Hello,

We make luggage carts and housekeeping trolleys and sell them through hotel-equipment dealers. Their customers now ask for a delivery robot that takes takeaway meals from the lobby to the room door. We expect to sell 1,500 a year. The works cost must stay under €2,400, or the dealers' margin is gone.

It carries up to 10 kg in one closed, lit compartment that takes a bag 280 mm wide, 280 mm deep and 250 mm high. The compartment opens by itself for the guest and shuts again. A spilled litre must stay inside and wipe out. Guests use the 10.1-inch touch panel that our software already runs on. Finger gaps follow ISO 13854, and nothing that closes may press a hand with more than 15 N.

It shares lifts with guests, so it may be no more than 480 mm wide, 550 mm long and 1,100 mm high. It must weigh under 50 kg, so that two people can lift it from a van. It should do at least 0.8 m/s, run six hours on a charge, take 1:12 ramps and cross 8 mm sills. It must not roll away when the power fails. Someone standing beside it must be able to stop it, and staff must be able to push it aside when it is dead. It must also stop if it touches a person or a chair.

It charges at the 24 V dock we already sell. The dock is 250 mm tall. Its two sprung contacts sit 118 and 142 mm above the floor and reach 10 mm out of its face, and an infrared beacon sits at 164 mm.

Dealers do the service. They must be able to change the battery with hand tools while the robot stands on its wheels.

Our trade is sheet metal. Our press brake folds up to 3 mm, and we have no welder.

Regards

## Design

**What the corridor and the bag ask**

I plan for 42 kg empty and 52 kg loaded, which is 510 N on the floor. On a 1:12 ramp that pulls with 510 × 0.083 = 42 N. The body is a tower 420 × 460 mm in plan. The bay sits high, with its floor at 582 mm, so the guest need not crouch. Battery and motors go at the bottom.

**A door that slides down**

A hinged door as wide as the bay would swing more than 300 mm towards the guest. A door that slides up would have to rise 264 mm from a shut top edge at 896 mm and would stand at 1,160 mm, over the 1,100 mm limit. So the door slides down, outside a front shell set back 12 mm. Open, its top edge is at 632 mm. That leaves a mouth 262 mm high and 324 mm wide, and the bay is 357 mm deep behind it.

The door hangs by two steel arms on a folded crossbar, which runs on two MGN12 rails 360 mm apart. The crossbar ties both sides together, so one motor and one belt are enough. The cost aim rules out a second drive. The moving mass is about 2.2 kg, or 22 N. A 0.5 N m worm gearmotor on a 20-tooth, 3 mm pulley gives 0.5 / 0.00955 = 52 N before losses and is rated at 45 N. At 110 rpm the door moves 110 mm/s and opens in 2.4 s. A spur gearbox could let the shut door drop open at a power cut; the worm holds it.

**Hands at the door**

Opening, the lower edge comes down to 16 mm above a ledge. The panel therefore hangs in 25 mm slots: a finger lifts it and feels only its own weight, about 6 N. Closing, a soft sensing strip hangs 13 mm below the lid and trips under 10 N. It is three rows wide and covers the rising edge from 4 mm behind the door's face back to the ceiling. A single row behind the edge would miss a fingertip laid less than 18 mm over it, and only the motor's current limit would act, 46 N above the door's weight. The shut door stops 3 mm below the strip, where a silicone lip closes the gap, and 16 mm below the lid's rim in front of it. Except at the lip's two ends, the ceiling's hard edge stands 25 mm behind it, the ISO 13854 finger gap. The strip is fixed to the ceiling, so no cable travels with the door.

**Six wheels on a sill**

Two driven wheels at mid-length let the robot turn on the spot, with a caster at each corner. On a rigid chassis, front casters on an 8 mm sill would lift the driven wheels 8 × 180 / 320 = 4.5 mm off the floor, and the robot would lose its drive there. Sprung wheels would follow the floor, but their share of the weight would change with the load.

So each side gets a rocker with the driven wheel behind and the front caster ahead. The body rests on the two rocker pivots and the two rear casters. With the mass centred over the axle, 180/260 of the body's weight goes to the pivots and 60/140 of that to the tyres. With 66 N of hub motors this gives 444 × 0.69 × 0.43 + 66 ≈ 198 N on the two tyres. Climbing the ramp then needs a friction of about 42 / 198 = 0.21, and a little more as the weight shifts back.

The pivot is only 47 mm above the floor, to keep braking from levering the body forward. Rubber buffers end the swing at 7.2° each way, and an oil damper calms it.

**Drive and brakes**

Geared motors would need separate wheels, bearings, brakes and housings. The cost aim favours a bought 5.5-inch hub motor that contains all of them. The ramp takes 42 × 0.07 / 2 = 1.5 N m a wheel against 5 N m rated. At 900°/s the robot does 1.1 m/s.

Spring-applied brakes of 3 N m close whenever power goes. They give 2 × 3 / 0.07 = 86 N, twice the ramp's pull, and on a level floor stop the loaded robot from 1.1 m/s in 52 × 1.1² / (2 × 86) = 0.37 m. A twist-lock knob at the rear releases them by cable for pushing.

**A frame without welds**

A welded frame is out, and a cast one needs tooling that the cost aim does not allow. The frame is a stack: a 4 mm steel bottom plate, aluminium posts, three folded decks and a top ring. Four 20 × 20 aluminium extrusions 669 mm long carry the bay. Steel plates of 4, 5 and 8 mm stay flat, and every fold is in 2 or 3 mm sheet, within the press brake's limit. Posts are turned, milled or sawn and tapped at their ends, so the frame is screwed together.

**Skin and bumper**

Thermoformed panels need cheaper tools, but every boss would be glued on by hand, twelve for the side shells alone. At 1,500 a year I choose 3 mm injection-moulded ABS with bosses and ribs moulded in and draft in the pull direction. The side shells hang on their lowest studs and grow upward in wider slots, because ABS lengthens about 1.2 mm over 598 mm and 25 K. The bay liner is one tub without holes. Its front lip is 36 mm high, because full braking tilts a spilled liquid by 86 / 510, or 1 in 5.9. The lip then holds 36 × 212 / 2 × 324 mm, about 1.2 litres. With only the spilled litre aboard, the robot weighs 422 N and the same brakes tilt it by 86 / 422, or 1 in 4.9: 36 × 177 / 2 × 324 mm, about 1.0 litre. A 14 mm lip would hold only 0.2 litres then, and 0.4 nose-down on a 1:12 ramp.

A separate rubber bumper would add length and parts, so the base shell itself floats 3 mm each way on five washers. Six sprung switches centre it and trip after 1 mm.

**Seeing out**

A 22 mm slot between base and tower gives the lidar its view ahead and to the sides. A plastic neck on the base closes the slot from 38 mm behind the lidar's centre and hides the posts and cables. Two depth cameras look through the same slot, one down at the floor and one up at table tops.

**Battery, cables and service**

A 24 V, 20 Ah pack holds 480 Wh, eight hours at a mean 60 W and about seven in use. It lies on the bottom plate and slides out rearward behind a hatch with two screws. The hatch also carries the 15 A breaker.

Cables rise through one rubber-lined opening in the decks and then along the uprights. The hub leads have slack for the rockers. Charging bars, 90 × 12 mm, sit at 118 and 142 mm, about 4 mm inside the skirt.

**Order of assembly**

Posts, battery box and rockers go on the bottom plate, then the front and caster plates, end brackets and power board, then the lidar deck and the base's top cover. The tower follows: floor, uprights, door drive, bay, ceiling. Front shell, door, side shells, lid and rear shell close it. The base shell comes up from below, and battery and hatch go in last.

**Check against the brief**

- Size: met, 420 × 484 × 977 mm over the stop buttons, against 480 × 550 × 1,100.
- Mass: met, 42 kg against 50.
- Load and bag: met, 10 kg, with 98 × 340 / 4 / 150 = 56 N/mm² in even a 100 mm strip of the bay deck, which yields near 190, and a 324 × 262 mm mouth 357 mm deep. Two ceiling lamps light it.
- Spill: met standing on a level floor, 324 × 405 × 36 mm or 4.7 litres, and nose-down on a 1:12 ramp, where the liquid is 36 mm deep in front and 2 mm at the back: 19 × 405 × 324 mm, about 2.5 litres. Under full braking the lip holds, by the steady tilt, 1.2 litres with a full load but only about 1.0 with nothing else aboard, which leaves nothing for slopping, so the lip must rise. It has 632 − 618 = 14 mm before it narrows the mouth, but straight up it would meet the open door's upper lip after 11 mm and close the finger gap there, so the raised part must stand further back. How far back and how high must be worked out and tried in full stops, with the robot otherwise empty too. The seamless tub with its rounded edges wipes out.
- Touch panel: met, set in the sloping lid.
- Speed: met, 1.1 m/s against 0.8. Running time: not shown. An aged pack with 80 % left gives 384 / 60 = 6.4 hours, and the 60 W is an estimate; the mean draw must be measured and the pack sized by it.
- Ramp and power failure: met, 86 N against 42 N.
- Sills: to be tested. I estimate that 8 mm forward needs a tyre friction near 0.52. Backward it needs about 0.7, so high sills are taken forward.
- Finger gap: met behind the lip, 25 mm, except at its two ends, where it narrows and the strip covers it. Missed with the door open: 16 mm under it and 629 − 618 = 11 mm from its upper lip to the sill. Whether the lifting panel's 6 N may replace the gap must be asked of the buyer; if not, both gaps must grow. The 15 N limit is not shown at the strip: one row trips under 10 N, but the door runs on until the drive reverses, and across two rows the force could reach 2 × 10 = 20 N before either trips. Rows that trip well under 15 / 2 = 7.5 N are needed, and the force must then be measured. The limit is met under the door for anything up to 16 + 25 = 41 mm thick. It is missed for a thicker hand there, since the slots end and the drive presses too. A second strip on the ledge must reverse the drive. The open door leaves the 13 mm of height that it needs, but the way of its lead, under the door drive to the control board, has to be worked out.
- Stopping by hand: met, with buttons at 938 mm behind and 148 mm in front.
- Pushing when dead: met while the wheels turn freely, not yet safe when they are held. If a sill or closed brakes hold the wheels, a push at the rear button lifts the rear casters at about 444 × 80 / 891 = 40 N loaded, less when empty. I kept the short plan for the lifts, but a fall could hurt someone, so pivots and front casters must move forward into the 66 mm of length still free. How far has to be worked out against the tyres' load and tried with pushes and full braking. The changes that this list still asks for, here and in its other points, are not in the model that follows, and all of them hold up its release.
- Stopping on touch: not shown on the base. After tripping, 2 mm of float are left, in which the brakes stop the robot from √(2 × 86 × 0.002 / 52) = 0.08 m/s at most; docking speed must be set by that and their delay. From full speed it still runs 0.37 m, or 0.72 m down a 1:12 ramp. Missed on the tower, which has no switch, and for a flat upright face that meets the tower too, since the base shell lies flush with it and cannot move its 1 mm. The tower and door need touch strips of their own, the door's on a cable that travels with it, and the base shell must stand out beyond them, with the charging bars and the front stop button moved out as far. Over the last metre before anything the lidar or cameras see in its path, the controller must slow the robot to docking speed, which on a level floor takes no more than 52 × 1.1² / (2 × 1) = 31 N.
- Dock: met for contact and beacon heights, and for reach, 10 mm against 4. The rear stop button and the knob stand out of the back well above its 250 mm.
- Battery change: met, two screws. Work on the boards or wheels inside the base still needs a stand, since the base shell is one ring.
- Cost: not costed, so the €2,400 is not shown. Quotes, and moulds spread over 1,500 a year, must be added up before release. Bought hub motors, one door drive and flat or folded sheet serve it.

One more weak spot: with the load far forward, full braking is about enough to lift the rear casters. The dampers only slow the nod, and ramped service braking, still to be programmed, does not help in an emergency stop or power cut. The pivots' move forward must therefore be worked out for this load too.

design.py (build123d, millimetres) builds the pieces and their assembly, and ends with product, the parts list, where each made piece names the folder of its shop programs. Part 1 of 4:

FILE: design.py
"""Hotel delivery robot: two braked hub motors on damped rockers, four casters, a skirt that is its bumper, and one lit bay behind a door that slides down."""
import math
from functools import cache

from build123d import *


X, Y, Z = Vector(1, 0, 0), Vector(0, 1, 0), Vector(0, 0, 1)
SIDES = (-1, 1)
CUT = Mode.SUBTRACT
CLEAR = {3: 3.4, 4: 4.5, 5: 5.5, 6: 6.6}  # ISO 273, medium
SHELL_HOLE = 5.4  # for M4, with room for the plastic to grow
STANDOFF_D, CLINCH_D, CLINCH_M5_D = 4.2, 5.4, 6.4  # seats of self-clinching M3 standoffs, and of M4 and M5 nuts
PLATE_T, CASTER_PLATE_T, CAP_T, DECK_T, BRACKET_T, BOARD_T = 4, 5, 8, 3, 2, 1.6

# Skin
WIDTH, LENGTH, CORNER = 420, 460, 80
WALL, DRAFT, SEAM = 3, 0.6, 0.4
BOSS_D, PILOT_D, BOSS_H = 7.5, 2.8, 12  # for 3.5 mm thread-forming screws
BASE_Z, BASE_SEAM_Z, BASE_TOP_Z, BASE_ROUND = 25, 200, 208, 12
BASE_MOUTH, BASE_TAB = 7, 22
BASE_TOP_RIM, BASE_TOP_ROUND = BASE_SEAM_Z + 1, 5
SIDE_HOLE_Z, SIDE_HOLE_D, SHOULDER_HOLE, SHOULDER_HOLE_D = 183, 6, (191, 286), 5
WAIST_Z, LEDGE_Z, LID_Z = 230, 249, 912
SHOULDER_Y = -165
BULGE_Y, BULGE_X, BULGE_R = -218, 184, 56
SLOT_X, SLOT_Z, SLOT_TOP, SLOT_CAP_X = 194, 305, 876, (166, 190)
REAR_SEAM_X, REAR_SEAM, LAP_W, LAP_Y = 140, 0.8, 7, (226.5, 227.7)  # the rear shell laps a lip of each side shell
STUD_NECK, STUD_HEAD, STUD_THREAD, KEYHOLE_SLIDE = (4.5, 3.2), (14, 2.5), (3.5, 10), 12  # shoulder screws that hang the shells in keyholes
# The tall shells stand on their lowest row of studs and grow upward: 0.15 % of shrinkage, 25 K and the frame's tolerance take 2.2 mm at the top row and 2.5 at the lid
SHELL_Z, KEYHOLE_W = (LEDGE_Z + 1, LID_Z - 3), (5.2, 7, 9)  # their ends, and the slots of the three rows
NECK_X, NECK_Y, NECK_R = 186, (-102, 206), (16, 56)
DOOR_Z, DOOR_H, DOOR_TRAVEL, DOOR_GAP = 265, 367, 264, 2  # open, its upper lip clears the bay's sill; shut, it stops below the sensing edge
DOOR_LIPS = (9, 16)  # below and above
DOOR_SEAL_H = 5  # a soft lip: the shut door bends it by 1.3 to 2 mm with about 1 N
DOOR_LIFT, DOOR_NECK, DOOR_HEAD = 25, (4.5, 2.3), (9, 2.5)
FINGER_GAP, EDGE_INSETS, EDGE_H, EDGE_LEAD = 25, (4, 40), 13, (181, -175)  # the soft sensing edge covers the door's lip and the ISO 13854 finger gap between it and the ceiling
CEILING_INSET = DOOR_LIPS[1] + FINGER_GAP
LID_FRONT_Z, LID_SLOPE, LID_LEAN = 927, 5.5, 7.5
FIELD_Y, FIELD_W, FIELD_RAMP, FIELD_SLOPE = -200, 262, 30, 6.4
SCREEN_V, SCREEN_W, SCREEN_H = 185, 232, 136
CAMERA_V, CAMERA_D = 23, 15
MIC_V, MIC_DISC, MIC_CIRCLE, MIC_HOLE = 320, 90, 72, 2.5
STOP_Z, STOP_CUP_D, STOP_HOLE = 148, 50, 22.4  # IEC 60947-5-1 22 mm panel hole
STOP_CUP_WALL, STOP_LEG_H, STOP_LEG_R = 2.5, 12, 19  # the head stands 6 mm proud of the shell, more than its stroke
REAR_STOP_Z, DOCK_EYE_Z, DOCK_EYE = 938, 164, (30, 12, 23)  # a second stop at hand height, and the dock's infrared receiver
SONAR_Z, SONAR_PITCH, SONAR_D, SONAR_CAN_D = 187, 26, 16, 9.8
LIGHT_START, LIGHT_END, LIGHT_RISE = ((77, 147), (87, 168)), (202, -185), 4.5  # inner corners (x, z), outer end (x, y), slope
LENS_FLAT_X = 81.2  # a flat at the inner tip leaves room for the gate's mark
LENS_T, LENS_LEDGE = 1.6, 2.5  # each lens is glued flush into a rebate
# The base shell is the bumper: it slides every way on five washers, and six sprung switches centre it and trip after 1 mm
BUMPER_FLOAT, BUMPER_LIFT, BUMPER_SPACER_D, BUMPER_WASHER = 3, 0.4, 6, (4.3, 20, 1.25)
RIM_RIBS, RIM_PLAY = (-128, -45, 45, 128), BUMPER_FLOAT + 0.5  # along each side of the base top
BAY_X, BAY_REAR_Y, BAY_Z, CEILING_Z = 162, 194, 582, 902
BAY_MOUTH_Y, BAY_FRONT_Y, BAY_FRONT_R, SILL_Z = SHOULDER_Y + 2.2, -211, 47, BAY_Z + 36  # at the steady tilt of full braking the sill holds about a litre; slopping is still to be tried

# Chassis
PLATE_Z = BASE_Z + WALL
PLATE_TOP = PLATE_Z + PLATE_T
WHEEL_D, WHEEL_W, TRACK, BRAKE_D, BRAKE_X = 140, 45, 350, 80, (-24, -9.6)
RELEASE_ARM, RELEASE_X = 76, -39  # where the release cable enters each brake: above the axle, and in from the wheel's middle
AXLE_D, AXLE_FLATS, AXLE_END_X = 16, 14.5, 118
AXLE_SLOT, CAP_TAP, CAP_DRILL = AXLE_D + 0.2, 14, 18
POST_D, POST_H, POST_TAP, POST_DRILL, LEAD_IN = 16, 46, 15, 18, 0.5
CASTER_X, CASTER_Y, CASTER_Z, CASTER_D, CASTER_TRAIL = 135, (-160, 160), 95, 75, 20
CASTER_TOP, CASTER_BOLTS, CASTER_TOP_T, CASTER_ROOM = 60, 46, 3, 124
CASTER_POST_H, CASTER_PLATE_TOP = CASTER_Z - PLATE_TOP, CASTER_Z + CASTER_PLATE_T
# A rocker on each side carries a hub motor and a front caster, so the tyres keep their share of any load on a sill.
# Its pivot lies as low as the bottom plate allows, so that braking and reversing hardly lever the tyres off the floor
ROCKER_BAR, ROCKER_Y, ROCKER_SWING = 25, (-183, 26), 7.2
ROCKER_Z = CASTER_Z + CAP_T
PIVOT_Y, PIVOT_Z, AXLE_BLOCK_W, NOSE = -80, 47, 30, (26, 22)
PIVOT = (PIVOT_Y, PIVOT_Z - WHEEL_D / 2)  # from the axle, in the axle block's nose
PIVOT_D, PIVOT_L, PIVOT_THREAD, PIVOT_PLAY = 12, 45, (10, 16), 0.25  # ISO 7379 shoulder screw
BUSH_D, BUSH_L, BUSH_FLANGE = 14, 12, (20, 1)
PIVOT_X = [CASTER_X + side * (AXLE_BLOCK_W / 2 + BUSH_FLANGE[1] + PIVOT_PLAY) for side in SIDES]  # the post's face and the screw's head
PIVOT_POST, PIVOT_SEAT, PIVOT_POST_BOLTS = (30, 40), PIVOT_L - PIVOT_X[1] + PIVOT_X[0], 26
AXLE_BLOCK_Y, AXLE_BLOCK_LOW, AXLE_BLOCK_SEAT, ROCKER_GROOVE = ROCKER_Y[1], -7, ROCKER_Z - WHEEL_D / 2, (ROCKER_BAR + 0.2, 2)
TAIL_Y, TAIL_Z, BUMP_STOP_Y, BUMP_STOP = 70, (-12.6, -0.6), 48, (20, 8)  # the axle block's tail swings between two bump stops
DECK_Z = 184
DECK_TOP = DECK_Z + DECK_T
PILLAR_H = DECK_Z - PLATE_TOP
DAMPER_Y, DAMPER_Z, DAMPER_SLEEVE, DAMPER_TAP = 36, (WHEEL_D / 2 + sum(TAIL_Z) / 2, 168), (9, 16), 12  # from the axle block's tail up to a tab of the deck
DAMPER_TAB_X = CASTER_X - AXLE_BLOCK_W / 2 - DAMPER_SLEEVE[1]
DAMPER_X = DAMPER_TAB_X + DAMPER_SLEEVE[1] / 2
BATTERY, BATTERY_Y, BATTERY_PLAY, BATTERY_SOCKET, PAD_T = (120, 240, 50), 20, 2, (-36, 24), 5  # it slides out rearward, under the caster plate
BATTERY_REAR = BATTERY_Y + BATTERY[1] / 2
PLATE_END, HATCH, HATCH_POST_X, HATCH_TAP = 214, (164, 60), 72, 9
HATCH_Z = PLATE_TOP + CASTER_POST_H / 2
BREAKER_AT, BREAKER, BREAKER_BOLTS, BREAKER_TABS = (30, HATCH_Z), (32, 22, 36), 42, (14, 28)
CLIFF_AT, CLIFF, CLIFF_BOLTS = (46, -200), (29, 13, 13), 37
RESISTOR_Y, RESISTOR, RESISTOR_HOLES = -160, (50, 16, 16), [(-20, -11), (20, 11)]
EAR_T = 2  # of the small units
BOX_TOP = PLATE_TOP + BATTERY[2] + PAD_T + BRACKET_T
DRIVER, DRIVER_Y = (84, 150, 28), -10
END_Y = 200  # outer face of the two end brackets
LIGHT_X, LIGHT_Z, LIGHT_BOARD, LIGHT_HOLES = 127, 162, (86, 18), 76
CONTACT_Z, CONTACT_PITCH, CONTACT_BAR, CONTACT_STUDS, CONTACT_BLOCK = 130, 24, (90, 12, 2), 50, (110, 50, 23)
LIDAR_Y, LIDAR_D, LIDAR_H, LIDAR_STANDOFF_H = -140, 56, 41, 18  # it hangs head down through the body floor, and lifts out with its plate
BUMPER_SWITCH, BUMPER_SWITCH_HOLES, PLUNGER_D, PLUNGER_OUT, PLUNGER_TRAVEL = (30, 12, 8), [(-25, 0), (-15, 0)], 5, 15, 4
HIGH_EYE_X, HIGH_EYE_Z, HIGH_EYE_RISE, HIGH_EYE_TAB = 60, 176, 20, 19  # a second depth camera looks up through the lidar's slot, at table tops and shelves
DUCT_AT, DUCT = (30, 98), (76, 40)
POWER_AT, POWER_BOARD, POWER_STANDOFF_H = (0, 143), (190, 68), 18  # its pins end 5 mm above the screw heads
CONTROL_AT, CONTROL_BOARD = (20, -20), (120, 80)
BOARD_EDGE, BOARD_R, STANDOFF_H, LIGHT_STANDOFF_H = 5, 2, 12, 8

# Upper frame
FLOOR_Z = DECK_TOP + POST_H
FLOOR_TOP = FLOOR_Z + DECK_T
BAY_DECK_TOP = BAY_Z - WALL
RING_Z = CEILING_Z + WALL
RING_TOP = RING_Z + DECK_T
PROFILE, UPRIGHT_X, UPRIGHT_Y, UPRIGHT_TAP = 20, 180, (-110, 130), 13
UPRIGHT_H = RING_Z - FLOOR_TOP
STRIP_PORT, STRIP_TAP, STRIP_H = (174, -159.5), 12, CEILING_Z - BAY_DECK_TOP
FRONT_FLANGE_Y, SIDE_FLANGE_X, REAR_FLANGE_Y = BULGE_Y + WALL + BOSS_H, WIDTH / 2 - WALL - BOSS_H, 218
SHELL_SCREW_Z, SIDE_SCREW_Y, FRONT_SCREW_X, REAR_SCREW_X = (282, 555), (-10, 60), 80, 95
REAR_SCREW_Z = (*SHELL_SCREW_Z, 880)
SIDE_FLANGE_Y, SIDE_FLANGE_W = (sum(SIDE_SCREW_Y) + KEYHOLE_SLIDE) / 2, 116
DECK_SCREW_Z = (535, 558)
BUTTON_X, BUTTON_Z, BUTTON_HOLE, SPEAKER_BOLTS = 58, 528, 16.3, 42
KNOB_AT, KNOB_D, KNOB_DEEP, JACK_AT = (-BUTTON_X, 478), 28, 52, (BUTTON_X, 478)  # freewheel knob and socket for a hand charger
RISER_AT, RISER_D = (176, 160), 27
MOUNT_H, MOUNTS = 5, {1: (330, 440, 550, 634), 3: (330, 460), 4: (330, 460, 600, 730, 860)}  # cable tie mounts: heights on each upright
COMPUTER_AT, COMPUTER = (-95, 72), (100, 124, 36)
FLOOR_EYE_Y, FLOOR_EYE_DIP, FLOOR_EYE = -184, 25, (44, 34, 10)  # a depth camera sees the floor from 0.3 to 1.6 m ahead through the lidar's slot
LAMP_X, LAMP_Y, LAMP_WINDOW, LAMP_BOSS_H = 138, -20, (18, 60), 8

# Door drive
RAIL_Z, RAIL_L, RAIL_PITCH, RAIL_H, CARRIAGE_H, CARRIAGE_BOLTS = 240, 420, 25, 8, 13, 20  # MGN12H
RAIL_Y = UPRIGHT_Y[0] - PROFILE / 2
RAIL_HOLES = [10 + RAIL_PITCH * k for k in range(17)]
CARRIAGE_Z, CARRIAGE_TAP, BUFFER_X, BUFFER_H = 272, 3.5, 110, 10
BAR_Y = RAIL_Y - CARRIAGE_H  # rear face of the crossbar
BAR_Z, BAR_FLANGE, BAR_NOTCH = (FLOOR_TOP + BUFFER_H, 276, BAY_DECK_TOP - DECK_T - BUFFER_H - DOOR_TRAVEL), 68, (112, 10)  # its lower and upper edges, and the top of the two tabs that meet the upper buffers
EAR_X, EAR_TOP = (169, 202), 430
ARM_X, ARM_Y, ARM_Z, ARM_SCREW_X, ARM_SCREW_Z = 185, -171, (310, 570), 175.5, (322, 370, 418)
DOOR_SCREW_X, DOOR_SCREW_Z = 197.5, (440, 488, 536)
BELT_X, BELT_Y, BELT_W, BELT_T, BELT_PITCH, BELT_L, PULLEY_TEETH = 181, -58, 9, 1.3, 3, 900, 20  # HTD 900-3M-9
PULLEY_D, PULLEY_Z = 18.4, 275
IDLER_Z = PULLEY_Z + (BELT_L - PULLEY_TEETH * BELT_PITCH) / 2
IDLER_W, IDLER_FLANGE_D, IDLER_FLANGE_T, IDLER_SEAT, IDLER_BORE = 12, 24, 1, (12.99, 8), 11  # N7 seat for two 695 bearings
CLAMP_Z, CLAMP_T, CLAMP_BLOCK, CLAMP_BOLTS, BLOCK_BOLTS = 335, 4, (31, 15, 30), 16, 18
BLOCK_TAPS = {4: (9, 12), 3: (7, 10)}  # depth of thread and of hole
CLAMP_Y = BELT_Y - PULLEY_D / 2 - BELT_T
MOTOR_X, DOOR_FEED = 164, PULLEY_TEETH * BELT_PITCH / 360
SWITCH_Z = (269, 700)  # each senses the crossbar's flange at 2 mm, and is set along the upright's slot to trip 2 mm before the buffers


def mirrored(*points):
    """The points and their images across x = 0."""
    return [(side * x, y) for x, y in points for side in SIDES]


def corners(x, y, centre=(0, 0)):
    """Four points, x and y each way from the centre."""
    return [(centre[0] + i * x, centre[1] + k * y) for k in SIDES for i in SIDES]


def board_holes(size, centre=(0, 0)):
    return corners(size[0] / 2 - BOARD_EDGE, size[1] / 2 - BOARD_EDGE, centre)


# Hole patterns
PILLARS, WAIST_POSTS = mirrored((178, 88)), corners(158, 88)
FRONT_POSTS, REAR_POSTS, HATCH_POSTS = mirrored((38, -160)), mirrored((158, 92)), mirrored((HATCH_POST_X, PLATE_END - POST_D / 2))
PIVOT_POST_X = PIVOT_X[0] - PIVOT_POST[0] / 2
PIVOT_POST_SCREWS = mirrored(*[(PIVOT_POST_X, PIVOT_Y + side * PIVOT_POST_BOLTS / 2) for side in SIDES])
CHASSIS_SCREWS = FRONT_POSTS + REAR_POSTS + HATCH_POSTS + PILLARS + PIVOT_POST_SCREWS
ROCKERS, BUMP_STOPS = mirrored((CASTER_X, 0)), mirrored((CASTER_X, BUMP_STOP_Y))
ROCKER_SCREWS, PAD_SCREWS = [(0, -78), (0, 17)], [(0, CASTER_Y[0] + side * 14) for side in SIDES]
BASE_SCREWS = mirrored((186, -92), (186, 109)) + [(0, -204)]
BREAKER_SCREWS = [(BREAKER_AT[0] + side * BREAKER_BOLTS / 2, BREAKER_AT[1]) for side in SIDES]
CLIFF_SCREWS = mirrored(*[(CLIFF_AT[0] + side * CLIFF_BOLTS / 2, CLIFF_AT[1]) for side in SIDES])
RESISTOR_SCREWS = [(x, RESISTOR_Y + y) for x, y in RESISTOR_HOLES]
STOP_LEGS = [(STOP_LEG_R * math.sin(k * math.tau / 3), -STOP_LEG_R * math.cos(k * math.tau / 3)) for k in range(3)]
STOP_SCREWS = [(x, STOP_Z + z) for x, z in STOP_LEGS]
DOCK_EYE_SCREWS, FLOOR_EYE_SCREWS = mirrored((20, DOCK_EYE_Z)), mirrored((14, 24))
BASE_TOP_SCREWS = mirrored((136, -60), (120, 160))
CAP_SCREWS = corners(7, 16)
BOX_SCREWS, HATCH_SCREWS = corners(78, 60), mirrored((HATCH_POST_X, HATCH_Z))
DRIVER_SCREWS = corners(30, 69, (0, DRIVER_Y))
END_SCREWS = mirrored((22, 187), (66, 187))
LIDAR_HOLES, LIDAR_PLATE_HOLES = corners(16, 16), corners(42, 16)
LIDAR_SCREWS, LIDAR_PLATE_SCREWS = [[(x, LIDAR_Y + y) for x, y in points] for points in (LIDAR_HOLES, LIDAR_PLATE_HOLES)]
BUMPER_SIDE_Y, BUMPER_END_X = 106, 105
POWER_HOLES = board_holes(POWER_BOARD) + [(0, side * (POWER_BOARD[1] / 2 - BOARD_EDGE)) for side in SIDES]
POWER_SCREWS = [(POWER_AT[0] + x, POWER_AT[1] + y) for x, y in POWER_HOLES]
CONTROL_SCREWS = board_holes(CONTROL_BOARD, CONTROL_AT)
LIGHT_SCREWS = mirrored(*[(LIGHT_X + side * LIGHT_HOLES / 2, LIGHT_Z) for side in SIDES])
SONAR_SCREWS = mirrored((28, SONAR_Z))
CONTACT_SCREWS = mirrored((45, CONTACT_Z))
UPRIGHTS = mirrored(*[(UPRIGHT_X, y) for y in UPRIGHT_Y])
WAIST_SCREWS = corners(150, 178)
COMPUTER_SCREWS = corners(35, COMPUTER[1] / 2 + 6, COMPUTER_AT)
BUFFERS = mirrored((BUFFER_X, BAR_Y - DECK_T / 2))
MOTOR_SCREWS = corners(14, 20, (BELT_Y, PULLEY_Z + 8))
MOTOR_FOOT_SCREWS = [(182, BELT_Y + side * 14) for side in SIDES]
IDLER_SCREW_Z = (IDLER_Z - 15, IDLER_Z + 15)
LINER_PEGS, LINER_PEG_D = [(0, 0), (0, -150)], 6
CEILING_SCREWS = mirrored((70, -171), (70, 186))
SIDE_STUDS = [(y, z) for y in SIDE_SCREW_Y for z in REAR_SCREW_Z]
FRONT_STUDS, FRONT_SCREWS = [mirrored((FRONT_SCREW_X, z)) for z in SHELL_SCREW_Z]
LID_SCREWS = mirrored((112, 62), (112, 350))
SCREEN_SCREWS = corners(90, 85, (0, SCREEN_V))
CAMERA_SCREWS = mirrored((17, CAMERA_V))
MIC_SCREWS = mirrored((24, MIC_V))
LAMPS = mirrored((LAMP_X, LAMP_Y))
LAMP_SCREWS = [(x, y + side * LIGHT_HOLES / 2) for x, y in LAMPS for side in SIDES]
UNIT_BOSS_H = 8


def rise(run, degrees):
    return run * math.tan(math.radians(degrees))


def level(z):
    """Sketch in x and y; it extrudes upward."""
    return Plane.XY.offset(z)


def across(y):
    """Sketch in x and z; it extrudes forward."""
    return Plane.XZ.offset(-y)


def along(x):
    """Sketch in y and z; it extrudes to the right."""
    return Plane.YZ.offset(x)


def sloped(y, z, degrees):
    return Plane(origin=(0, y, z), x_dir=X, z_dir=Z.rotate(Axis.X, degrees))


LID_TOP = sloped(-LENGTH / 2, LID_FRONT_Z, LID_SLOPE)
FIELD = sloped(FIELD_Y, LID_FRONT_Z + rise(FIELD_Y + LENGTH / 2, LID_SLOPE), FIELD_SLOPE)
REAR_SKIRT = sloped(LENGTH / 2 - rise(REAR_STOP_Z - LID_Z, LID_LEAN), REAR_STOP_Z, LID_LEAN - 90)
FLOOR_EYE_SEAT = sloped(FLOOR_EYE_Y, FLOOR_Z, 90 + FLOOR_EYE_DIP)
HIGH_EYE_SEAT = Plane(sloped(-END_Y, HIGH_EYE_Z, 90 - HIGH_EYE_RISE).location * Pos(HIGH_EYE_X, FLOOR_EYE[1] + 2) * Rot(0, 0, 180))
HALF_TURN = Rot(0, 0, 180)
# The bumper switches' noses, x outward: right front, right rear and rear, then their opposites
BUMPER_INSET = WALL + rise(BASE_SEAM_Z - DECK_TOP - BUMPER_SWITCH[2] / 2, DRAFT) + PLUNGER_OUT
BUMPER_SEATS = [Pos(WIDTH / 2 - BUMPER_INSET, side * BUMPER_SIDE_Y) for side in SIDES] + [Pos(BUMPER_END_X, LENGTH / 2 - BUMPER_INSET) * Rot(0, 0, 90)]
BUMPER_SEATS = [turn * Pos(0, 0, DECK_TOP) * seat for turn in (Pos(), HALF_TURN) for seat in BUMPER_SEATS]
BUMPER_SWITCH_SCREWS = [tuple((seat * Pos(hole)).position)[:2] for seat in BUMPER_SEATS for hole in BUMPER_SWITCH_HOLES]


# ---------------------------------------------------------------- sketches and features

def rectangle(u0, u1, v0, v1, r=0):
    with BuildSketch() as s:
        with Locations(((u0 + u1) / 2, (v0 + v1) / 2)):
            Rectangle(abs(u1 - u0), abs(v1 - v0))
        if r:
            fillet(s.vertices(), r)
    return s.sketch


def panes(points, w, h, r=0):
    with BuildSketch() as s:
        with Locations(*points):
            Rectangle(w, h)
        if r:
            fillet(s.vertices(), r)
    return s.sketch


def pane(w, h, r=0, centre=(0, 0)):
    return panes([centre], w, h, r)


def discs(points, d):
    with BuildSketch() as s:
        with Locations(*points):
            Circle(d / 2)
    return s.sketch


def disc(d, centre=(0, 0)):
    return discs([centre], d)


def slots(points, w, travel):
    """Upright slots, w wide, in which a pin can move so far."""
    with BuildSketch() as s:
        with Locations(*points):
            SlotCenterToCenter(travel, w, rotation=90)
    return s.sketch


def hexagon(flats):
    with BuildSketch() as s:
        RegularPolygon(flats / 2, 6, major_radius=False)
    return s.sketch


def outline(points, r=0):
    turn = sum(a[0] * b[1] - a[1] * b[0] for a, b in zip(points, [*points[1:], points[0]]))
    with BuildSketch() as s:
        Polygon(*(points if turn > 0 else points[::-1]), align=None)
        if r:
            fillet(s.vertices(), r)
    return s.sketch


def symmetric(half):
    """An outline's points from those of its right half."""
    return [*half, *[(-x, y) for x, y in reversed(half)]]


def plan(inset=0):
    """The robot's rounded-square plan."""
    return pane(WIDTH - 2 * inset, LENGTH - 2 * inset, CORNER - inset)


def bulge(inset=0):
    """Plan of the recessed front, which the door passes."""
    return rectangle(inset - BULGE_X, BULGE_X - inset, BULGE_Y + inset, 0, BULGE_R - inset)


def pad(plane, sketch, amount, mode=Mode.ADD):
    extrude(plane * sketch, amount, dir=plane.z_dir, mode=mode)


def holes(plane, points, d, depth):
    pad(plane, discs(points, d), depth, CUT)


def cones(plane, points, d, height, draft=1, mode=Mode.ADD):
    """Round bosses or wells, d across on the plane, that widen by their draft over the height."""
    for u, v in points:
        foot = Plane(plane.from_local_coords((u, v)), x_dir=plane.x_dir, z_dir=plane.z_dir * math.copysign(1, height))
        with Locations(foot):
            Cone(d / 2, d / 2 + rise(abs(height), draft), abs(height), align=(Align.CENTER, Align.CENTER, Align.MIN), mode=mode)


def pilots(plane, points, d, depth):
    """Cored pilot holes for thread-forming screws, d across at half their depth."""
    cones(plane, points, d + rise(abs(depth), DRAFT), depth, -DRAFT, CUT)


def wedge(plane, u0, u1, v0, v1, height, draft=DRAFT, mode=Mode.ADD):
    """A rectangular rib or pocket that widens by its draft over the height."""
    grow = rise(abs(height), draft)
    loft([plane * rectangle(u0, u1, v0, v1), plane.offset(height) * rectangle(u0 - grow, u1 + grow, v0 - grow, v1 + grow)], ruled=True, mode=mode)


def turned(profile, plane=Plane.XY, mode=Mode.ADD):
    """Revolves (radius, height) points about the plane's normal."""
    revolve(plane.location * (Plane.XZ * outline(profile)), Axis(plane.origin, plane.z_dir), mode=mode)


def tapped(point, inward, d, pitch, thread, depth):
    """A blind tapped hole with its drill point."""
    core = (d - pitch) / 2
    turned([(0, 0), (d / 2, 0), (d / 2, thread), (core, thread), (core, depth), (0, depth + rise(core, 31))], Plane(point, z_dir=inward), CUT)


def flange(corner, out, up, width, height, t, angle=90):
    """Folds a flange up from a sheet, with an inner radius of t and a relief at each end. corner: the middle of the outer corner line."""
    sheet, back = Plane(corner, x_dir=out, z_dir=up), rise(2 * t, angle / 2)
    pad(sheet, rectangle(-back, height + t, -width / 2 - t, width / 2 + t), t, CUT)
    pad(sheet, panes([(-back, side * (width + t) / 2) for side in SIDES], 2 * t, t), t, CUT)
    axis = Axis(sheet.from_local_coords((-back, 0, 2 * t)), -sheet.y_dir)
    revolve(Plane(sheet.from_local_coords((-back, 0, t / 2)), x_dir=up, z_dir=out) * pane(t, width), axis, angle)
    hinge = Axis((0, 0, 0), axis.direction)
    wall = Plane(corner, x_dir=out.rotate(hinge, angle), z_dir=up.rotate(hinge, angle))
    with BuildSketch() as leg:
        add(rectangle(back, height, -width / 2, width / 2))
        fillet(leg.vertices().group_by(Axis.X)[-1], 2)
    pad(wall, leg.sketch, t)


# ---------------------------------------------------------------- skin

@cache
def base_body(inset=0):
    """The base as one solid: it narrows downward by its draft and rolls in at the foot."""
    with BuildPart() as p:
        extrude(level(BASE_SEAM_Z) * plan(inset), BASE_SEAM_Z - BASE_Z - inset, dir=-Z)
        draft(p.faces().filter_by(Plane.XY, reverse=True), level(BASE_SEAM_Z), -DRAFT)
        fillet(p.edges().group_by(Axis.Z)[0], BASE_ROUND - inset)
    return p.part


@cache
def light_prism(gap=0):
    """The front right light's seat. It widens toward the outside, and its outer end flares with the corner."""
    sections = []
    for y in (LIGHT_END[1] + 12, -LENGTH / 2 - 4):
        less, end = rise(y + LENGTH / 2, 2) + gap, sum(LIGHT_END) - y - gap
        low, high = [[(x + less, z - side * less), (end, z - side * less + rise(end - x, LIGHT_RISE))] for side, (x, z) in zip(SIDES, LIGHT_START)]
        sections.append(across(y) * outline(low + high[::-1], 5))
    with BuildPart() as p:
        loft(sections, ruled=True)
    return p.part


def make_base_shell(drilled=True):
    with BuildPart() as window:
        add(light_prism())
        add(base_body(LENS_T), mode=CUT)
        add(light_prism(LENS_LEDGE))
    with BuildSketch() as mouth:
        add(plan(BASE_MOUTH))
        for x, y in BASE_SCREWS:
            SlotCenterPoint((math.copysign(WIDTH / 2, x), y) if x else (0, -LENGTH / 2), (x, y), BASE_TAB, mode=CUT)
    with BuildPart() as p:
        add(base_body())
        add(base_body(WALL), mode=CUT)
        pad(level(BASE_Z), mouth.sketch, 3 * WALL, CUT)
        pad(level(PLATE_Z - BUMPER_LIFT), plan(BASE_ROUND), WALL, CUT)
        holes(level(BASE_Z), BASE_SCREWS, BUMPER_SPACER_D + 2 * BUMPER_FLOAT, WALL)
        for seat in (window.part, window.part.mirror(Plane.YZ)):
            add([seat, seat.mirror(Plane.XZ)], mode=CUT)
        front, rear = across(-END_Y - 10), across(END_Y + 10)
        holes(front, [(0, STOP_Z)], STOP_CUP_D, 30)
        holes(front, mirrored((SONAR_PITCH / 2, SONAR_Z)), SONAR_D, 30)
        if drilled:
            holes(along(-WIDTH / 2), [(0, SIDE_HOLE_Z)], SIDE_HOLE_D, WIDTH)
        pad(rear, pane(CONTACT_BLOCK[0] - 8, CONTACT_BLOCK[1] - 6, 4, (0, CONTACT_Z)), -30, CUT)
        pad(rear, pane(DOCK_EYE[0] - 4, DOCK_EYE[1] - 2, 4, (0, DOCK_EYE_Z)), -30, CUT)
        holes(rear, mirrored((SONAR_PITCH / 2, SONAR_Z)), SONAR_D, -30)
        pad(rear, pane(HATCH[0] + 8, 2 * (HATCH[1] + 4), 8, (0, PLATE_TOP)), -30, CUT)  # for the battery's hatch
    return p.part


@cache
def make_right_lens():
    with BuildPart() as p:
        add(base_body())
        add(base_body(LENS_T), mode=CUT)
        add(light_prism(0.15), mode=Mode.INTERSECT)
        split(bisect_by=along(LENS_FLAT_X))
    return p.part


def make_left_lens():
    with BuildPart() as p:
        mirror(make_right_lens(), Plane.YZ)
    return p.part


def neck(inset=0):
    with BuildSketch() as s:
        add(rectangle(inset - NECK_X, NECK_X - inset, NECK_Y[0] + inset, NECK_Y[1] - inset))
        fillet(s.vertices().group_by(Axis.Y)[0], NECK_R[0] - inset)
        fillet(s.vertices().group_by(Axis.Y)[-1], NECK_R[1] - inset)
    return s.sketch


@cache
def pan(rim_z, top_z, edge, inset=0):
    """An upturned pan on the robot's plan, as one solid."""
    with BuildPart() as p:
        extrude(level(rim_z) * plan(inset), top_z - rim_z - inset, taper=1)
        fillet(p.edges().group_by(Axis.Z)[-1], max(edge - inset, 0.8))
    return p.part


@cache
def rim_rib():
    """Leads the base shell's rim in and ends its float; x = 0 is the wall's inner face, z = 0 the base top's rim."""
    with BuildPart() as p:
        loft([level(z) * rectangle(-10 - t, x, -t / 2, t / 2) for z, x, t in ((-9, -RIM_PLAY - 2.5, 1.3), (-4, -RIM_PLAY - 0.1, 1.5), (0, -RIM_PLAY, 1.6))], ruled=True)
        wedge(Plane.XY, -11.6, 1.5, -0.8, 0.8, BASE_TOP_Z - WALL - BASE_TOP_RIM, 1)
    return p.part


def make_base_top():
    under = BASE_TOP_Z - WALL
    neck_h = WAIST_Z - 0.5 - BASE_TOP_Z
    with BuildPart() as p:
        extrude(level(BASE_TOP_Z) * neck(), neck_h, taper=1)
        loft([level(BASE_TOP_Z) * neck(2.6), level(BASE_TOP_Z + neck_h) * neck(2.2)], ruled=True, mode=CUT)
        add(pan(BASE_TOP_RIM, BASE_TOP_Z, BASE_TOP_ROUND))
        add(pan(BASE_TOP_RIM, BASE_TOP_Z, BASE_TOP_ROUND, WALL), mode=CUT)
        for turn, half in zip((0, 90, 180, 270), (WIDTH / 2, LENGTH / 2) * 2):
            add([Rot(0, 0, turn) * Pos(half - WALL, v, BASE_TOP_RIM) * rim_rib() for v in RIM_RIBS])
        cones(level(DECK_TOP), BASE_TOP_SCREWS, 17, under - DECK_TOP)
        cones(level(DECK_TOP + WALL), BASE_TOP_SCREWS, 12, under - DECK_TOP, mode=CUT)
        holes(level(DECK_TOP), BASE_TOP_SCREWS, SHELL_HOLE, WALL)
        holes(level(under), WAIST_POSTS, POST_D + 2, WALL)
        pad(level(under), pane(FLOOR_EYE[0] + 4, 18, 3, (HIGH_EYE_X, 5 - END_Y)), WALL, CUT)
        pad(level(under), pane(DUCT[0] + 30, DUCT[1] + 50, 20, DUCT_AT), WALL, CUT)
    return p.part


def make_waist_ring():
    under = LEDGE_Z - WALL
    with BuildPart() as p:
        add(pan(WAIST_Z, LEDGE_Z, 1.5))
        add(pan(WAIST_Z, LEDGE_Z, 1.5, WALL), mode=CUT)
        pad(level(under), outline(symmetric([(125, -210), (125, -150), (200, -150), (200, 152), (125, 152), (125, 220)]), 6), WALL, CUT)
        cones(level(FLOOR_TOP), WAIST_SCREWS, 17, under - FLOOR_TOP)
        cones(level(FLOOR_TOP + WALL), WAIST_SCREWS, 12, under - FLOOR_TOP, mode=CUT)
        holes(level(FLOOR_TOP), WAIST_SCREWS, SHELL_HOLE, WALL)
    return p.part


@cache
def side_body(inset=0):
    """The tower's right flank behind the shoulder, as one solid."""
    with BuildPart() as p:
        pad(level(WAIST_Z), plan(inset), LID_FRONT_Z - WAIST_Z)
        front = SHOULDER_Y + inset
        lean = rise(WIDTH / 2 - SLOT_X, DRAFT)
        pad(level(WAIST_Z), outline([(0, front), (SLOT_X, front), (WIDTH / 2, front + lean), (WIDTH, front + lean), (WIDTH, LENGTH), (0, LENGTH)]), LID_Z, Mode.INTERSECT)
    return p.part


def slot_edge():
    """What the right shell leaves open, seen from ahead: the front, and the slot for the door's arm."""
    edge = BULGE_X + SEAM
    return outline([(0, 0), (edge, 0), (edge, SLOT_Z), (SLOT_X, SLOT_Z + 1), (SLOT_X, SLOT_TOP - 1), (edge, SLOT_TOP), (edge, LID_FRONT_Z), (0, LID_FRONT_Z)])


@cache
def make_right_shell(drilled=True):
    """It slides forward into six keyholes, and the rear shell locks it there."""
    inner = WIDTH / 2 - WALL
    with BuildPart() as p:
        add(side_body())
        add(side_body(WALL), mode=CUT)
        wedge(along(WIDTH / 2 + 1), -LENGTH, LENGTH, *SHELL_Z, REAR_SEAM_X - WIDTH / 2 - 1, -DRAFT, Mode.INTERSECT)
        pad(across(0), slot_edge(), LENGTH, CUT)
        if drilled:
            holes(across(SHOULDER_Y), [SHOULDER_HOLE], SHOULDER_HOLE_D, -WALL)
        cones(along(SIDE_FLANGE_X), SIDE_STUDS, BOSS_D, BOSS_H)
        pilots(along(SIDE_FLANGE_X), SIDE_STUDS, PILOT_D, BOSS_H)
        for z in (340, 410, 480, 640, 760, 840):
            wedge(along(inner - 6), -40, 145, z - 0.8, z + 0.8, 6, 1)
        wedge(along(REAR_SEAM_X - LAP_W), *LAP_Y, SHELL_Z[0] + 3, SHELL_Z[1] - 3, LAP_W)
    return p.part


def make_left_shell():
    with BuildPart() as p:
        mirror(make_right_shell(), Plane.YZ)
    return p.part


def make_rear_shell():
    inner = LENGTH / 2 - WALL
    screws = mirrored(*[(REAR_SCREW_X, z) for z in REAR_SCREW_Z])
    with BuildPart() as p:
        pad(level(SHELL_Z[0]), plan(), SHELL_Z[1] - SHELL_Z[0])
        pad(level(LEDGE_Z), plan(WALL), LID_Z, CUT)
        pad(level(0), rectangle(REAR_SEAM - REAR_SEAM_X, REAR_SEAM_X - REAR_SEAM, 0, LENGTH), LID_Z, Mode.INTERSECT)
        for side in SIDES:
            pad(level(0), rectangle(side * (REAR_SEAM_X - LAP_W - REAR_SEAM), side * WIDTH, 0, LAP_Y[1] + 0.2), LID_Z, CUT)
        for x in (-122, 122):
            wedge(across(inner - 7), x - 0.8, x + 0.8, LEDGE_Z + 10, CEILING_Z - 10, -7, 1)
        for z in (450, 640, 760):
            wedge(across(inner - 6), -122, 122, z - 0.8, z + 0.8, -6, 1)
        cones(across(REAR_FLANGE_Y), screws, 19, REAR_FLANGE_Y - inner)
        cones(across(REAR_FLANGE_Y + WALL), screws, 14, REAR_FLANGE_Y - inner, mode=CUT)
        for z, long in zip(REAR_SCREW_Z, KEYHOLE_W):
            pad(across(REAR_FLANGE_Y), panes(mirrored((REAR_SCREW_X, z)), 5, long, 2.2), -WALL, CUT)
        holes(across(inner), mirrored((BUTTON_X, BUTTON_Z)), 22, -WALL)
        holes(across(inner), [KNOB_AT], KNOB_D + 3, -WALL)
        holes(across(inner), [JACK_AT], 15, -WALL)
        pad(across(inner), panes([(0, BUTTON_Z + 8 * k) for k in range(-2, 3)], 40, 3.2, 1.5), -WALL, CUT)
        pad(across(inner), panes(mirrored(*[(45, 310 + 10 * k) for k in range(7)]), 70, 4, 1.9), -WALL, CUT)
    return p.part


def bay_plan(grow=0):
    with BuildSketch() as s:
        add(rectangle(-BAY_X - grow, BAY_X + grow, BAY_FRONT_Y - grow, BAY_REAR_Y + grow))
        fillet(s.vertices().group_by(Axis.Y)[0], BAY_FRONT_R + grow)
        fillet(s.vertices().group_by(Axis.Y)[-1], 12 + grow)
    return s.sketch


def make_front_shell():
    """It drops into two slots below; the door always hides the two screws above."""
    depth = SHOULDER_Y - BULGE_Y + 1
    with BuildPart() as room:
        pad(level(0), bulge(WALL), SILL_Z)
        wedge(across(SHOULDER_Y), -WIDTH, WIDTH, 0, SILL_Z - WALL + 0.2, depth, -DRAFT, Mode.INTERSECT)
    with BuildPart() as p:
        pad(level(WAIST_Z), bulge(), SILL_Z)
        wedge(across(SHOULDER_Y), -WIDTH, WIDTH, SHELL_Z[0], SILL_Z + 0.2, depth, -DRAFT, Mode.INTERSECT)
        add(room.part, mode=CUT)
        pad(level(BAY_Z), bay_plan(WALL + 1), SILL_Z - BAY_Z + 6, CUT)
        cones(across(FRONT_FLANGE_Y), FRONT_STUDS, BOSS_D, BOSS_H)
        pilots(across(FRONT_FLANGE_Y), FRONT_STUDS, PILOT_D, BOSS_H)
        cones(across(FRONT_FLANGE_Y), FRONT_SCREWS, 16, BOSS_H)
        cones(across(FRONT_FLANGE_Y - WALL), FRONT_SCREWS, 11, BOSS_H, mode=CUT)
        holes(across(FRONT_FLANGE_Y), FRONT_SCREWS, SHELL_HOLE, WALL)
        for z in (340, 410, 480):
            wedge(across(BULGE_Y + WALL + 7), -125, 125, z - 0.8, z + 0.8, 7, 1)
    return p.part


@cache
def door_body(inset=0):
    with BuildPart() as p:
        pad(level(0), plan(inset), LID_Z)
        wedge(across(SHOULDER_Y - DOOR_GAP), -WIDTH, WIDTH, DOOR_Z + inset, DOOR_Z + DOOR_H - inset, CORNER, -DRAFT, Mode.INTERSECT)
        if not inset:
            fillet([e for e in p.edges() if e.bounding_box().size.Z < 2 and e.center().Y < SHOULDER_Y - 5], 2)
    return p.part


def make_door():
    bosses = mirrored(*[(DOOR_SCREW_X, z) for z in DOOR_SCREW_Z])
    with BuildPart() as room:
        add(door_body(WALL))
        cones(across(ARM_Y), bosses, BOSS_D, 30, DRAFT, CUT)
        for x, z in bosses:
            reach = sorted((x, math.copysign(WIDTH / 2, x)))
            wedge(across(ARM_Y - 0.5), *reach, z - 1.2, z + 1.2, 28, mode=CUT)
        for k in range(1, 5):
            z = DOOR_Z + k * DOOR_H / 5
            wedge(across(WALL + 4 - LENGTH / 2), -128, 128, z - 0.8, z + 0.8, 5, 1, CUT)
    with BuildPart() as p:
        add(door_body())
        add(room.part, mode=CUT)
        pad(level(DOOR_Z - 1), plan(DOOR_LIPS[0]), 10, CUT)
        pad(level(DOOR_Z + DOOR_H + 1), plan(DOOR_LIPS[1]), -10, CUT)
        pilots(across(ARM_Y), bosses, PILOT_D, 15)
    return p.part


@cache
def bay_body(grow=0):
    with BuildPart() as p:
        pad(level(BAY_Z - grow), bay_plan(grow), CEILING_Z - BAY_Z + grow)
        draft(p.faces().filter_by(Plane.XY, reverse=True), level(BAY_Z), -DRAFT)
        fillet(p.edges().group_by(Axis.Z)[0], 10 + grow)
    return p.part


def make_bay_liner():
    """One tub without a seam or hole, shut in between deck and ceiling."""
    with BuildPart() as p:
        add(bay_body(WALL))
        add(bay_body(), mode=CUT)
        cones(level(BAY_DECK_TOP), LINER_PEGS, LINER_PEG_D, -2, -1)  # they locate it in the deck; one is the sprue's stub
        pad(level(SILL_Z), rectangle(-WIDTH, WIDTH, -LENGTH, BAY_MOUTH_Y), LID_Z, CUT)
    return p.part


def ahead_of_shoulder(outer, inner):
    """The band between two plans, in front of the door's edges."""
    with BuildSketch() as s:
        add(outer)
        add(inner, mode=CUT)
        add(rectangle(-WIDTH, WIDTH, -LENGTH, SHOULDER_Y - DOOR_GAP), mode=Mode.INTERSECT)
    return s.sketch


@cache
def lid_well(x, v, inset=0):
    """A cone on the bay ceiling that reaches up to one of the lid's bosses."""
    seat = FIELD.offset(-WALL - BOSS_H - inset)
    top = FIELD.from_local_coords((x, v, -WALL - BOSS_H))
    with BuildPart() as p:
        cones(level(top.Z + 3), [(top.X, top.Y)], 16 - 2 * inset, CEILING_Z - top.Z - 3, 8)
        split(bisect_by=seat, keep=Keep.BOTTOM)
    return p.part


def make_bay_ceiling():
    caps = [sorted(side * x for x in SLOT_CAP_X) for side in SIDES]
    cap_y = SHOULDER_Y - DOOR_GAP + 0.1, SHOULDER_Y - 0.1
    behind = rectangle(-WIDTH, WIDTH, SHOULDER_Y + 5 + KEYHOLE_SLIDE, LENGTH)
    with BuildSketch() as sheet:
        add(plan(4) & behind)
        add(rectangle(-BULGE_X, BULGE_X, SHOULDER_Y - 1, 0))
        add(plan(CEILING_INSET))
        add([rectangle(*cap, *cap_y) for cap in caps])
        add(panes(mirrored((SIDE_FLANGE_X - 2, SIDE_FLANGE_Y)), 9, SIDE_FLANGE_W + 6, 2), mode=CUT)
        add(pane(2 * REAR_SCREW_X + 36, 9, 2, (0, REAR_FLANGE_Y - 2.5)), mode=CUT)
    with BuildPart() as upstand:  # it backs the gap between the shells and the lid
        loft([level(RING_Z) * plan(4), level(LID_Z + WALL) * plan(4.2)], ruled=True)
        loft([level(RING_Z) * plan(5.8), level(LID_Z + WALL) * plan(5.6)], ruled=True, mode=CUT)
        pad(level(RING_Z), behind, 20, Mode.INTERSECT)
    with BuildPart() as p:
        pad(level(CEILING_Z), sheet.sketch, WALL)
        add(upstand.part)
        for cap in caps:
            wedge(level(CEILING_Z), *cap, *cap_y, SLOT_TOP - CEILING_Z, -DRAFT)
        loft([level(z) * ahead_of_shoulder(plan(inset), plan(inset + WALL)) for z, inset in ((RING_Z, CEILING_INSET), (LID_Z, CEILING_INSET - 0.2))], ruled=True)
        pad(level(LID_Z), ahead_of_shoulder(plan(3.6), plan(CEILING_INSET + WALL - 0.2)), WALL)
        holes(level(LID_Z), [EDGE_LEAD], 9.5, WALL)
        for x, v in LID_SCREWS:
            add(lid_well(x, v))
            add(lid_well(x, v, WALL), mode=CUT)
            top = FIELD.from_local_coords((x, v, -WALL - BOSS_H - WALL / 2))
            cones(level(top.Z + 4), [(top.X, top.Y)], 4.2, -8, 1, CUT)
        cones(level(RING_Z + LAMP_BOSS_H), LAMP_SCREWS, 6, -LAMP_BOSS_H)
        holes(level(RING_Z + LAMP_BOSS_H), LAMP_SCREWS, 2.3, -LAMP_BOSS_H - 0.6)
        pad(level(CEILING_Z), panes(LAMPS, *LAMP_WINDOW, 4), WALL, CUT)
        holes(level(CEILING_Z), CEILING_SCREWS + mirrored(STRIP_PORT), SHELL_HOLE, WALL)
        pad(level(CEILING_Z), panes(UPRIGHTS, PROFILE + 2, PROFILE + 2, 2), WALL, CUT)
        cones(level(RING_TOP + 1), [RISER_AT], RISER_D - 1.2, -DECK_T - 1)  # a collar keeps the cables off the ring's edge
        cones(level(CEILING_Z), [RISER_AT], RISER_D - 5.2, 3 * WALL, mode=CUT)
    return p.part


@cache
def lid_skirt(inset=0):
    """The lid leaves its mould square to the field, so its rear skirt leans in."""
    high, x, y = 80, WIDTH / 2 - inset, LENGTH / 2 - inset
    side, rear = rise(high, 1), rise(high, LID_LEAN)
    with BuildPart() as p:
        loft([level(LID_Z) * plan(inset), level(LID_Z + high) * rectangle(side - x, x - side, -y, y - rear, CORNER - inset)], ruled=True)
    return p.part


@cache
def lid_body(inset=0):
    """The lid as one solid: a sloping top, and the field that rises out of it."""
    half, ramp = FIELD_W / 2 - rise(inset, FIELD_RAMP / 2), rise(10, 90 - FIELD_RAMP)
    with BuildPart() as field:
        section = Plane(FIELD.origin, x_dir=X, z_dir=-FIELD.y_dir).offset(15)
        pad(section, outline(symmetric([(half + ramp, -10 - inset), (half, -inset)])), -2 * LENGTH)
        add(lid_skirt(inset + 2.5), mode=Mode.INTERSECT)
    with BuildPart() as p:
        add(lid_skirt(inset))
        split(bisect_by=LID_TOP.offset(-inset), keep=Keep.BOTTOM)
        if not inset:
            fillet(p.faces().filter_by(LID_TOP).edges(), 2)
        add(field.part)
    return p.part


def make_lid():
    under = FIELD.offset(-WALL)
    with BuildPart() as p:
        add(lid_body())
        add(lid_body(WALL), mode=CUT)
        pad(FIELD, pane(SCREEN_W, SCREEN_H, 2, (0, SCREEN_V)), -WALL, CUT)
        holes(FIELD, [(0, CAMERA_V)], CAMERA_D - 4, -WALL)
        holes(FIELD, [(0, CAMERA_V)], CAMERA_D + 0.3, -1)
        cones(FIELD.offset(-0.6), [(0, MIC_V)], MIC_DISC - 2, 1, 60, CUT)
        microphones = [(MIC_CIRCLE / 2 * math.sin(k * math.pi / 3), MIC_V + MIC_CIRCLE / 2 * math.cos(k * math.pi / 3)) for k in range(6)]
        holes(FIELD, microphones, MIC_HOLE, -WALL)
        cones(under.offset(-BOSS_H), LID_SCREWS, BOSS_D, BOSS_H)
        pilots(under.offset(-BOSS_H), LID_SCREWS, PILOT_D, BOSS_H)
        units = SCREEN_SCREWS + CAMERA_SCREWS + MIC_SCREWS
        cones(under.offset(-UNIT_BOSS_H), units, 6, UNIT_BOSS_H)
        holes(under.offset(-UNIT_BOSS_H), units, 2.3, UNIT_BOSS_H + 0.5)
        holes(Plane(REAR_SKIRT.origin, z_dir=FIELD.y_dir).offset(1), [(0, 0)], STOP_HOLE, -2 * WALL)
    return p.part


def make_camera_window():
    with BuildPart() as p:
        extrude(disc(CAMERA_D), 1)
    return p.part


def make_diffuser():
    with BuildPart() as p:
        extrude(pane(LAMP_WINDOW[0] + 8, LAMP_WINDOW[1] + 8, 4), 2)
    return p.part


def make_stop_cup():
    mouth, hole, deep, wall = STOP_CUP_D / 2 - 0.5, STOP_HOLE / 2, 11, STOP_CUP_WALL
    with BuildPart() as p:
        turned([(hole, 0), (21.5 + wall, 0), (mouth + wall, deep), (mouth, deep), (22, wall), (hole, wall)])
        fillet(p.edges().filter_by(GeomType.CIRCLE).filter_by(lambda e: e.radius > hole + 1 and e.center().Z < deep - 1), 1.5)
        cones(level(-STOP_LEG_H), STOP_LEGS, 6, STOP_LEG_H)
        pilots(level(-STOP_LEG_H), STOP_LEGS, 2.3, STOP_LEG_H - 1)
    return p.part


def strip_section():
    """Bay edge strip about its screw port: a face, the slot's cheek and the port."""
    x0, x1, y0 = BAY_X + WALL + 0.6 - STRIP_PORT[0], BULGE_X - STRIP_PORT[0], SHOULDER_Y - STRIP_PORT[1] + 0.1
    with BuildSketch() as s:
        add(outline([(x0, y0), (x1, y0), (x1, y0 + 13), (x1 - 2, y0 + 13), (x1 - 2, y0 + 2), (x0, y0 + 2)], 0.6))
        add(rectangle(-2, 2, y0 + 1, 0))
        Circle(3.8)
        Circle(3.3 / 2, mode=CUT)
    return s.sketch


def make_edge_strip():
    with BuildPart() as p:
        extrude(strip_section(), STRIP_H)
        holes(level(0), [(0, 0)], 4, STRIP_TAP)
        holes(level(STRIP_H), [(0, 0)], 4, -STRIP_TAP)
    return p.part


def make_slot_seal():
    with BuildPart() as p:
        extrude(pane(15, SLOT_TOP - SLOT_Z + 2, 1), 1.5)
    return p.part

def make_door_seal():
    with BuildPart() as p:
        pad(level(-1), ahead_of_shoulder(plan(6), plan(12)), 1)
        loft([level(-1) * ahead_of_shoulder(plan(10.7), plan(12)), level(-DOOR_SEAL_H) * ahead_of_shoulder(plan(6), plan(7))], ruled=True)
    return p.part


def make_sensing_edge():  # three hollow profiles side by side, drawn as one solid
    outer, inner = EDGE_INSETS
    with BuildPart() as p:
        loft([level(z) * ahead_of_shoulder(plan(outer + less), plan(inner - less)) for z, less in ((0, 0), (3 - EDGE_H, 0), (-EDGE_H, 2))], ruled=True)
    return p.part


# ---------------------------------------------------------------- chassis

def make_bottom_plate():
    """Each axle comes out through its notch."""
    half = [(116, 27), (149, 27), (149, 72), (194, 72), (194, 120), (CASTER_X, 150), (HATCH[0] / 2, 150), (HATCH[0] / 2, PLATE_END)]
    with BuildPart() as p:
        extrude(outline(symmetric([*[(u, -v) for u, v in reversed(half)], *half]), 5), PLATE_T)
        holes(Plane.XY, mirrored(*[(CASTER_X, y) for y in CASTER_Y]), CASTER_ROOM, PLATE_T)
        pad(Plane.XY, panes(mirrored(CLIFF_AT), 25, 10, 2), PLATE_T, CUT)
        holes(Plane.XY, CHASSIS_SCREWS, CLEAR[6], PLATE_T)
        holes(Plane.XY, BUMP_STOPS, 6, PLATE_T)
        holes(Plane.XY, BASE_SCREWS + BOX_SCREWS, 4, PLATE_T)
        holes(Plane.XY, CLIFF_SCREWS, 3, PLATE_T)
    return p.part


def make_battery_hatch():
    """It carries the breaker, and the lip of its tongue holds the pack against the front of its box."""
    t, wall, tongue, lip = BRACKET_T, across(PLATE_END + BRACKET_T), BATTERY[0] - 10, BATTERY_REAR + 0.5
    with BuildPart() as p:
        pad(wall, rectangle(-HATCH[0] / 2, HATCH[0] / 2, PLATE_TOP, PLATE_TOP + HATCH[1], 4), t)
        flange((0, PLATE_END + t, PLATE_TOP), -Z, -Y, tongue, PLATE_END + t - lip, t)
        flange((0, lip, PLATE_TOP), -Y, Z, tongue, 14, t)
        holes(wall, HATCH_SCREWS, CLEAR[4], t)
        pad(wall, pane(28, 18, 2, BREAKER_AT), t, CUT)
        holes(wall, BREAKER_SCREWS, 3, t)
    return p.part


def caster_screws(x, y):
    return corners(CASTER_BOLTS / 2, CASTER_BOLTS / 2, (x, y))


MAIN_TIES = [(-74, 168), (-74, 128)]


def make_caster_plate():
    """Carries the rear casters and the power board; its two ears hold the upper bump stops."""
    t, ear, tip = CASTER_PLATE_T, [CASTER_X + side * 13 for side in SIDES], BUMP_STOP_Y - BUMP_STOP[0] / 2
    with BuildPart() as p:
        extrude(outline(symmetric([(100, 106), (ear[0], 84), (ear[0], tip), (ear[1], tip), (ear[1], 82), (168, 82), (168, 197), (104, 197), (84, PLATE_END)]), 8), t)
        holes(Plane.XY, REAR_POSTS + HATCH_POSTS, CLEAR[6], t)
        holes(Plane.XY, BUMP_STOPS, 6, t)
        holes(Plane.XY, mirrored(*caster_screws(CASTER_X, CASTER_Y[1])), 5, t)
        holes(Plane.XY, END_SCREWS, 4, t)
        holes(Plane.XY, POWER_SCREWS, STANDOFF_D, t)
        holes(Plane.XY, [(x + side * 6, y) for x, y in MAIN_TIES for side in SIDES], CLEAR[6], t)
    return p.part


def make_front_plate():
    t = CASTER_PLATE_T
    with BuildPart() as p:
        extrude(outline(symmetric([(86, -197), (86, -174), (52, -142)]), 8), t)
        holes(Plane.XY, FRONT_POSTS, CLEAR[6], t)
        holes(Plane.XY, [(x, -y) for x, y in END_SCREWS], 4, t)
        holes(Plane.XY, RESISTOR_SCREWS, 3, t)
    return p.part


def make_caster_pad():
    with BuildPart() as p:
        extrude(pane(CASTER_TOP + 4, CASTER_TOP + 4, 8, (0, CASTER_Y[0])), CAP_T)
        holes(Plane.XY, caster_screws(0, CASTER_Y[0]) + PAD_SCREWS, 5, CAP_T)
    return p.part


def post_profile(height):
    r = POST_D / 2
    return [(r - LEAD_IN, 0), (r, LEAD_IN), (r, height - LEAD_IN), (r - LEAD_IN, height)]


def tapped_post(profile):
    height = profile[-1][1]
    with BuildPart() as p:
        turned([(0, 0), *profile, (0, height)])
        tapped((0, 0, 0), Z, 6, 1, POST_TAP, POST_DRILL)
        tapped((0, 0, height), -Z, 6, 1, POST_TAP, POST_DRILL)
    return p.part


def make_post():
    return tapped_post(post_profile(POST_H))


def make_pillar():
    return tapped_post(post_profile(PILLAR_H))


def make_caster_post():
    return tapped_post(post_profile(CASTER_POST_H))


def make_hatch_post():
    with BuildPart() as p:
        extrude(pane(POST_D, POST_D), CASTER_POST_H)
        tapped((0, 0, 0), Z, 6, 1, POST_TAP, POST_DRILL)
        tapped((0, 0, CASTER_POST_H), -Z, 6, 1, POST_TAP, POST_DRILL)
        tapped((0, POST_D / 2, HATCH_Z - PLATE_TOP), -Y, 4, 0.7, HATCH_TAP, HATCH_TAP + 3)
    return p.part


def make_pivot_post():
    """The pivot screw's shoulder sits in a bored seat, so its thread takes no bending."""
    face = Plane((PIVOT_POST[0] / 2, 0, PIVOT_Z - PLATE_TOP), z_dir=-X)
    seat, core = PIVOT_D / 2, PIVOT_THREAD[0] / 2
    with BuildPart() as p:
        extrude(pane(*PIVOT_POST), PILLAR_H)
        turned([(0, 0), (seat + LEAD_IN, 0), (seat, LEAD_IN), (seat, PIVOT_SEAT), (core, PIVOT_SEAT), (core, PIVOT_POST[0]), (0, PIVOT_POST[0])], face, CUT)
        for side in SIDES:
            tapped((0, side * PIVOT_POST_BOLTS / 2, 0), Z, 6, 1, POST_TAP, POST_DRILL)
            tapped((0, side * PIVOT_POST_BOLTS / 2, PILLAR_H), -Z, 6, 1, POST_TAP, POST_DRILL)
    return p.part


def make_rocker():
    """It ties the front caster to the axle block."""
    with BuildPart() as p:
        extrude(rectangle(-ROCKER_BAR / 2, ROCKER_BAR / 2, *ROCKER_Y), ROCKER_BAR)
        holes(Plane.XY, ROCKER_SCREWS, CLEAR[6], ROCKER_BAR)
        holes(Plane.XY, PAD_SCREWS, CLEAR[5], ROCKER_BAR)
    return p.part


def make_axle_block():
    """Its origin is on the axle, and its nose carries the pivot's bushes."""
    y, low, top = AXLE_BLOCK_Y, AXLE_BLOCK_LOW, AXLE_BLOCK_SEAT + ROCKER_GROOVE[1]
    front, back, foot = PIVOT_Y - NOSE[0] / 2, PIVOT_Y + NOSE[0] / 2, PIVOT[1] - NOSE[1] / 2
    side_view = [(front, foot), (back, foot), (back, low), (y, low), (y, TAIL_Z[0]), (TAIL_Y, TAIL_Z[0]), (TAIL_Y, TAIL_Z[1]), (y, TAIL_Z[1]), (y, top), (front, top)]
    with BuildPart() as p:
        pad(along(-AXLE_BLOCK_W / 2), outline(side_view), AXLE_BLOCK_W)
        holes(along(-AXLE_BLOCK_W / 2), [PIVOT], BUSH_D, AXLE_BLOCK_W)
        chamfer(p.edges().filter_by(GeomType.CIRCLE), LEAD_IN)
        holes(along(-AXLE_BLOCK_W / 2), [(DAMPER_Y, sum(TAIL_Z) / 2)], 4.2, AXLE_BLOCK_W)
        for side in SIDES:
            holes(along(side * AXLE_BLOCK_W / 2), [(DAMPER_Y, sum(TAIL_Z) / 2)], 5, -side * DAMPER_TAP)
        pad(level(low), pane(AXLE_BLOCK_W, AXLE_SLOT), AXLE_FLATS / 2 - low, CUT)
        pad(level(AXLE_BLOCK_SEAT), pane(ROCKER_GROOVE[0], -2 * front), ROCKER_GROOVE[1], CUT)
        for u, v in CAP_SCREWS:
            tapped((u, v, low), Z, 6, 1, CAP_TAP, CAP_DRILL)
        for u, v in ROCKER_SCREWS:
            tapped((u, v, AXLE_BLOCK_SEAT), -Z, 6, 1, CAP_TAP, CAP_DRILL)
    return p.part
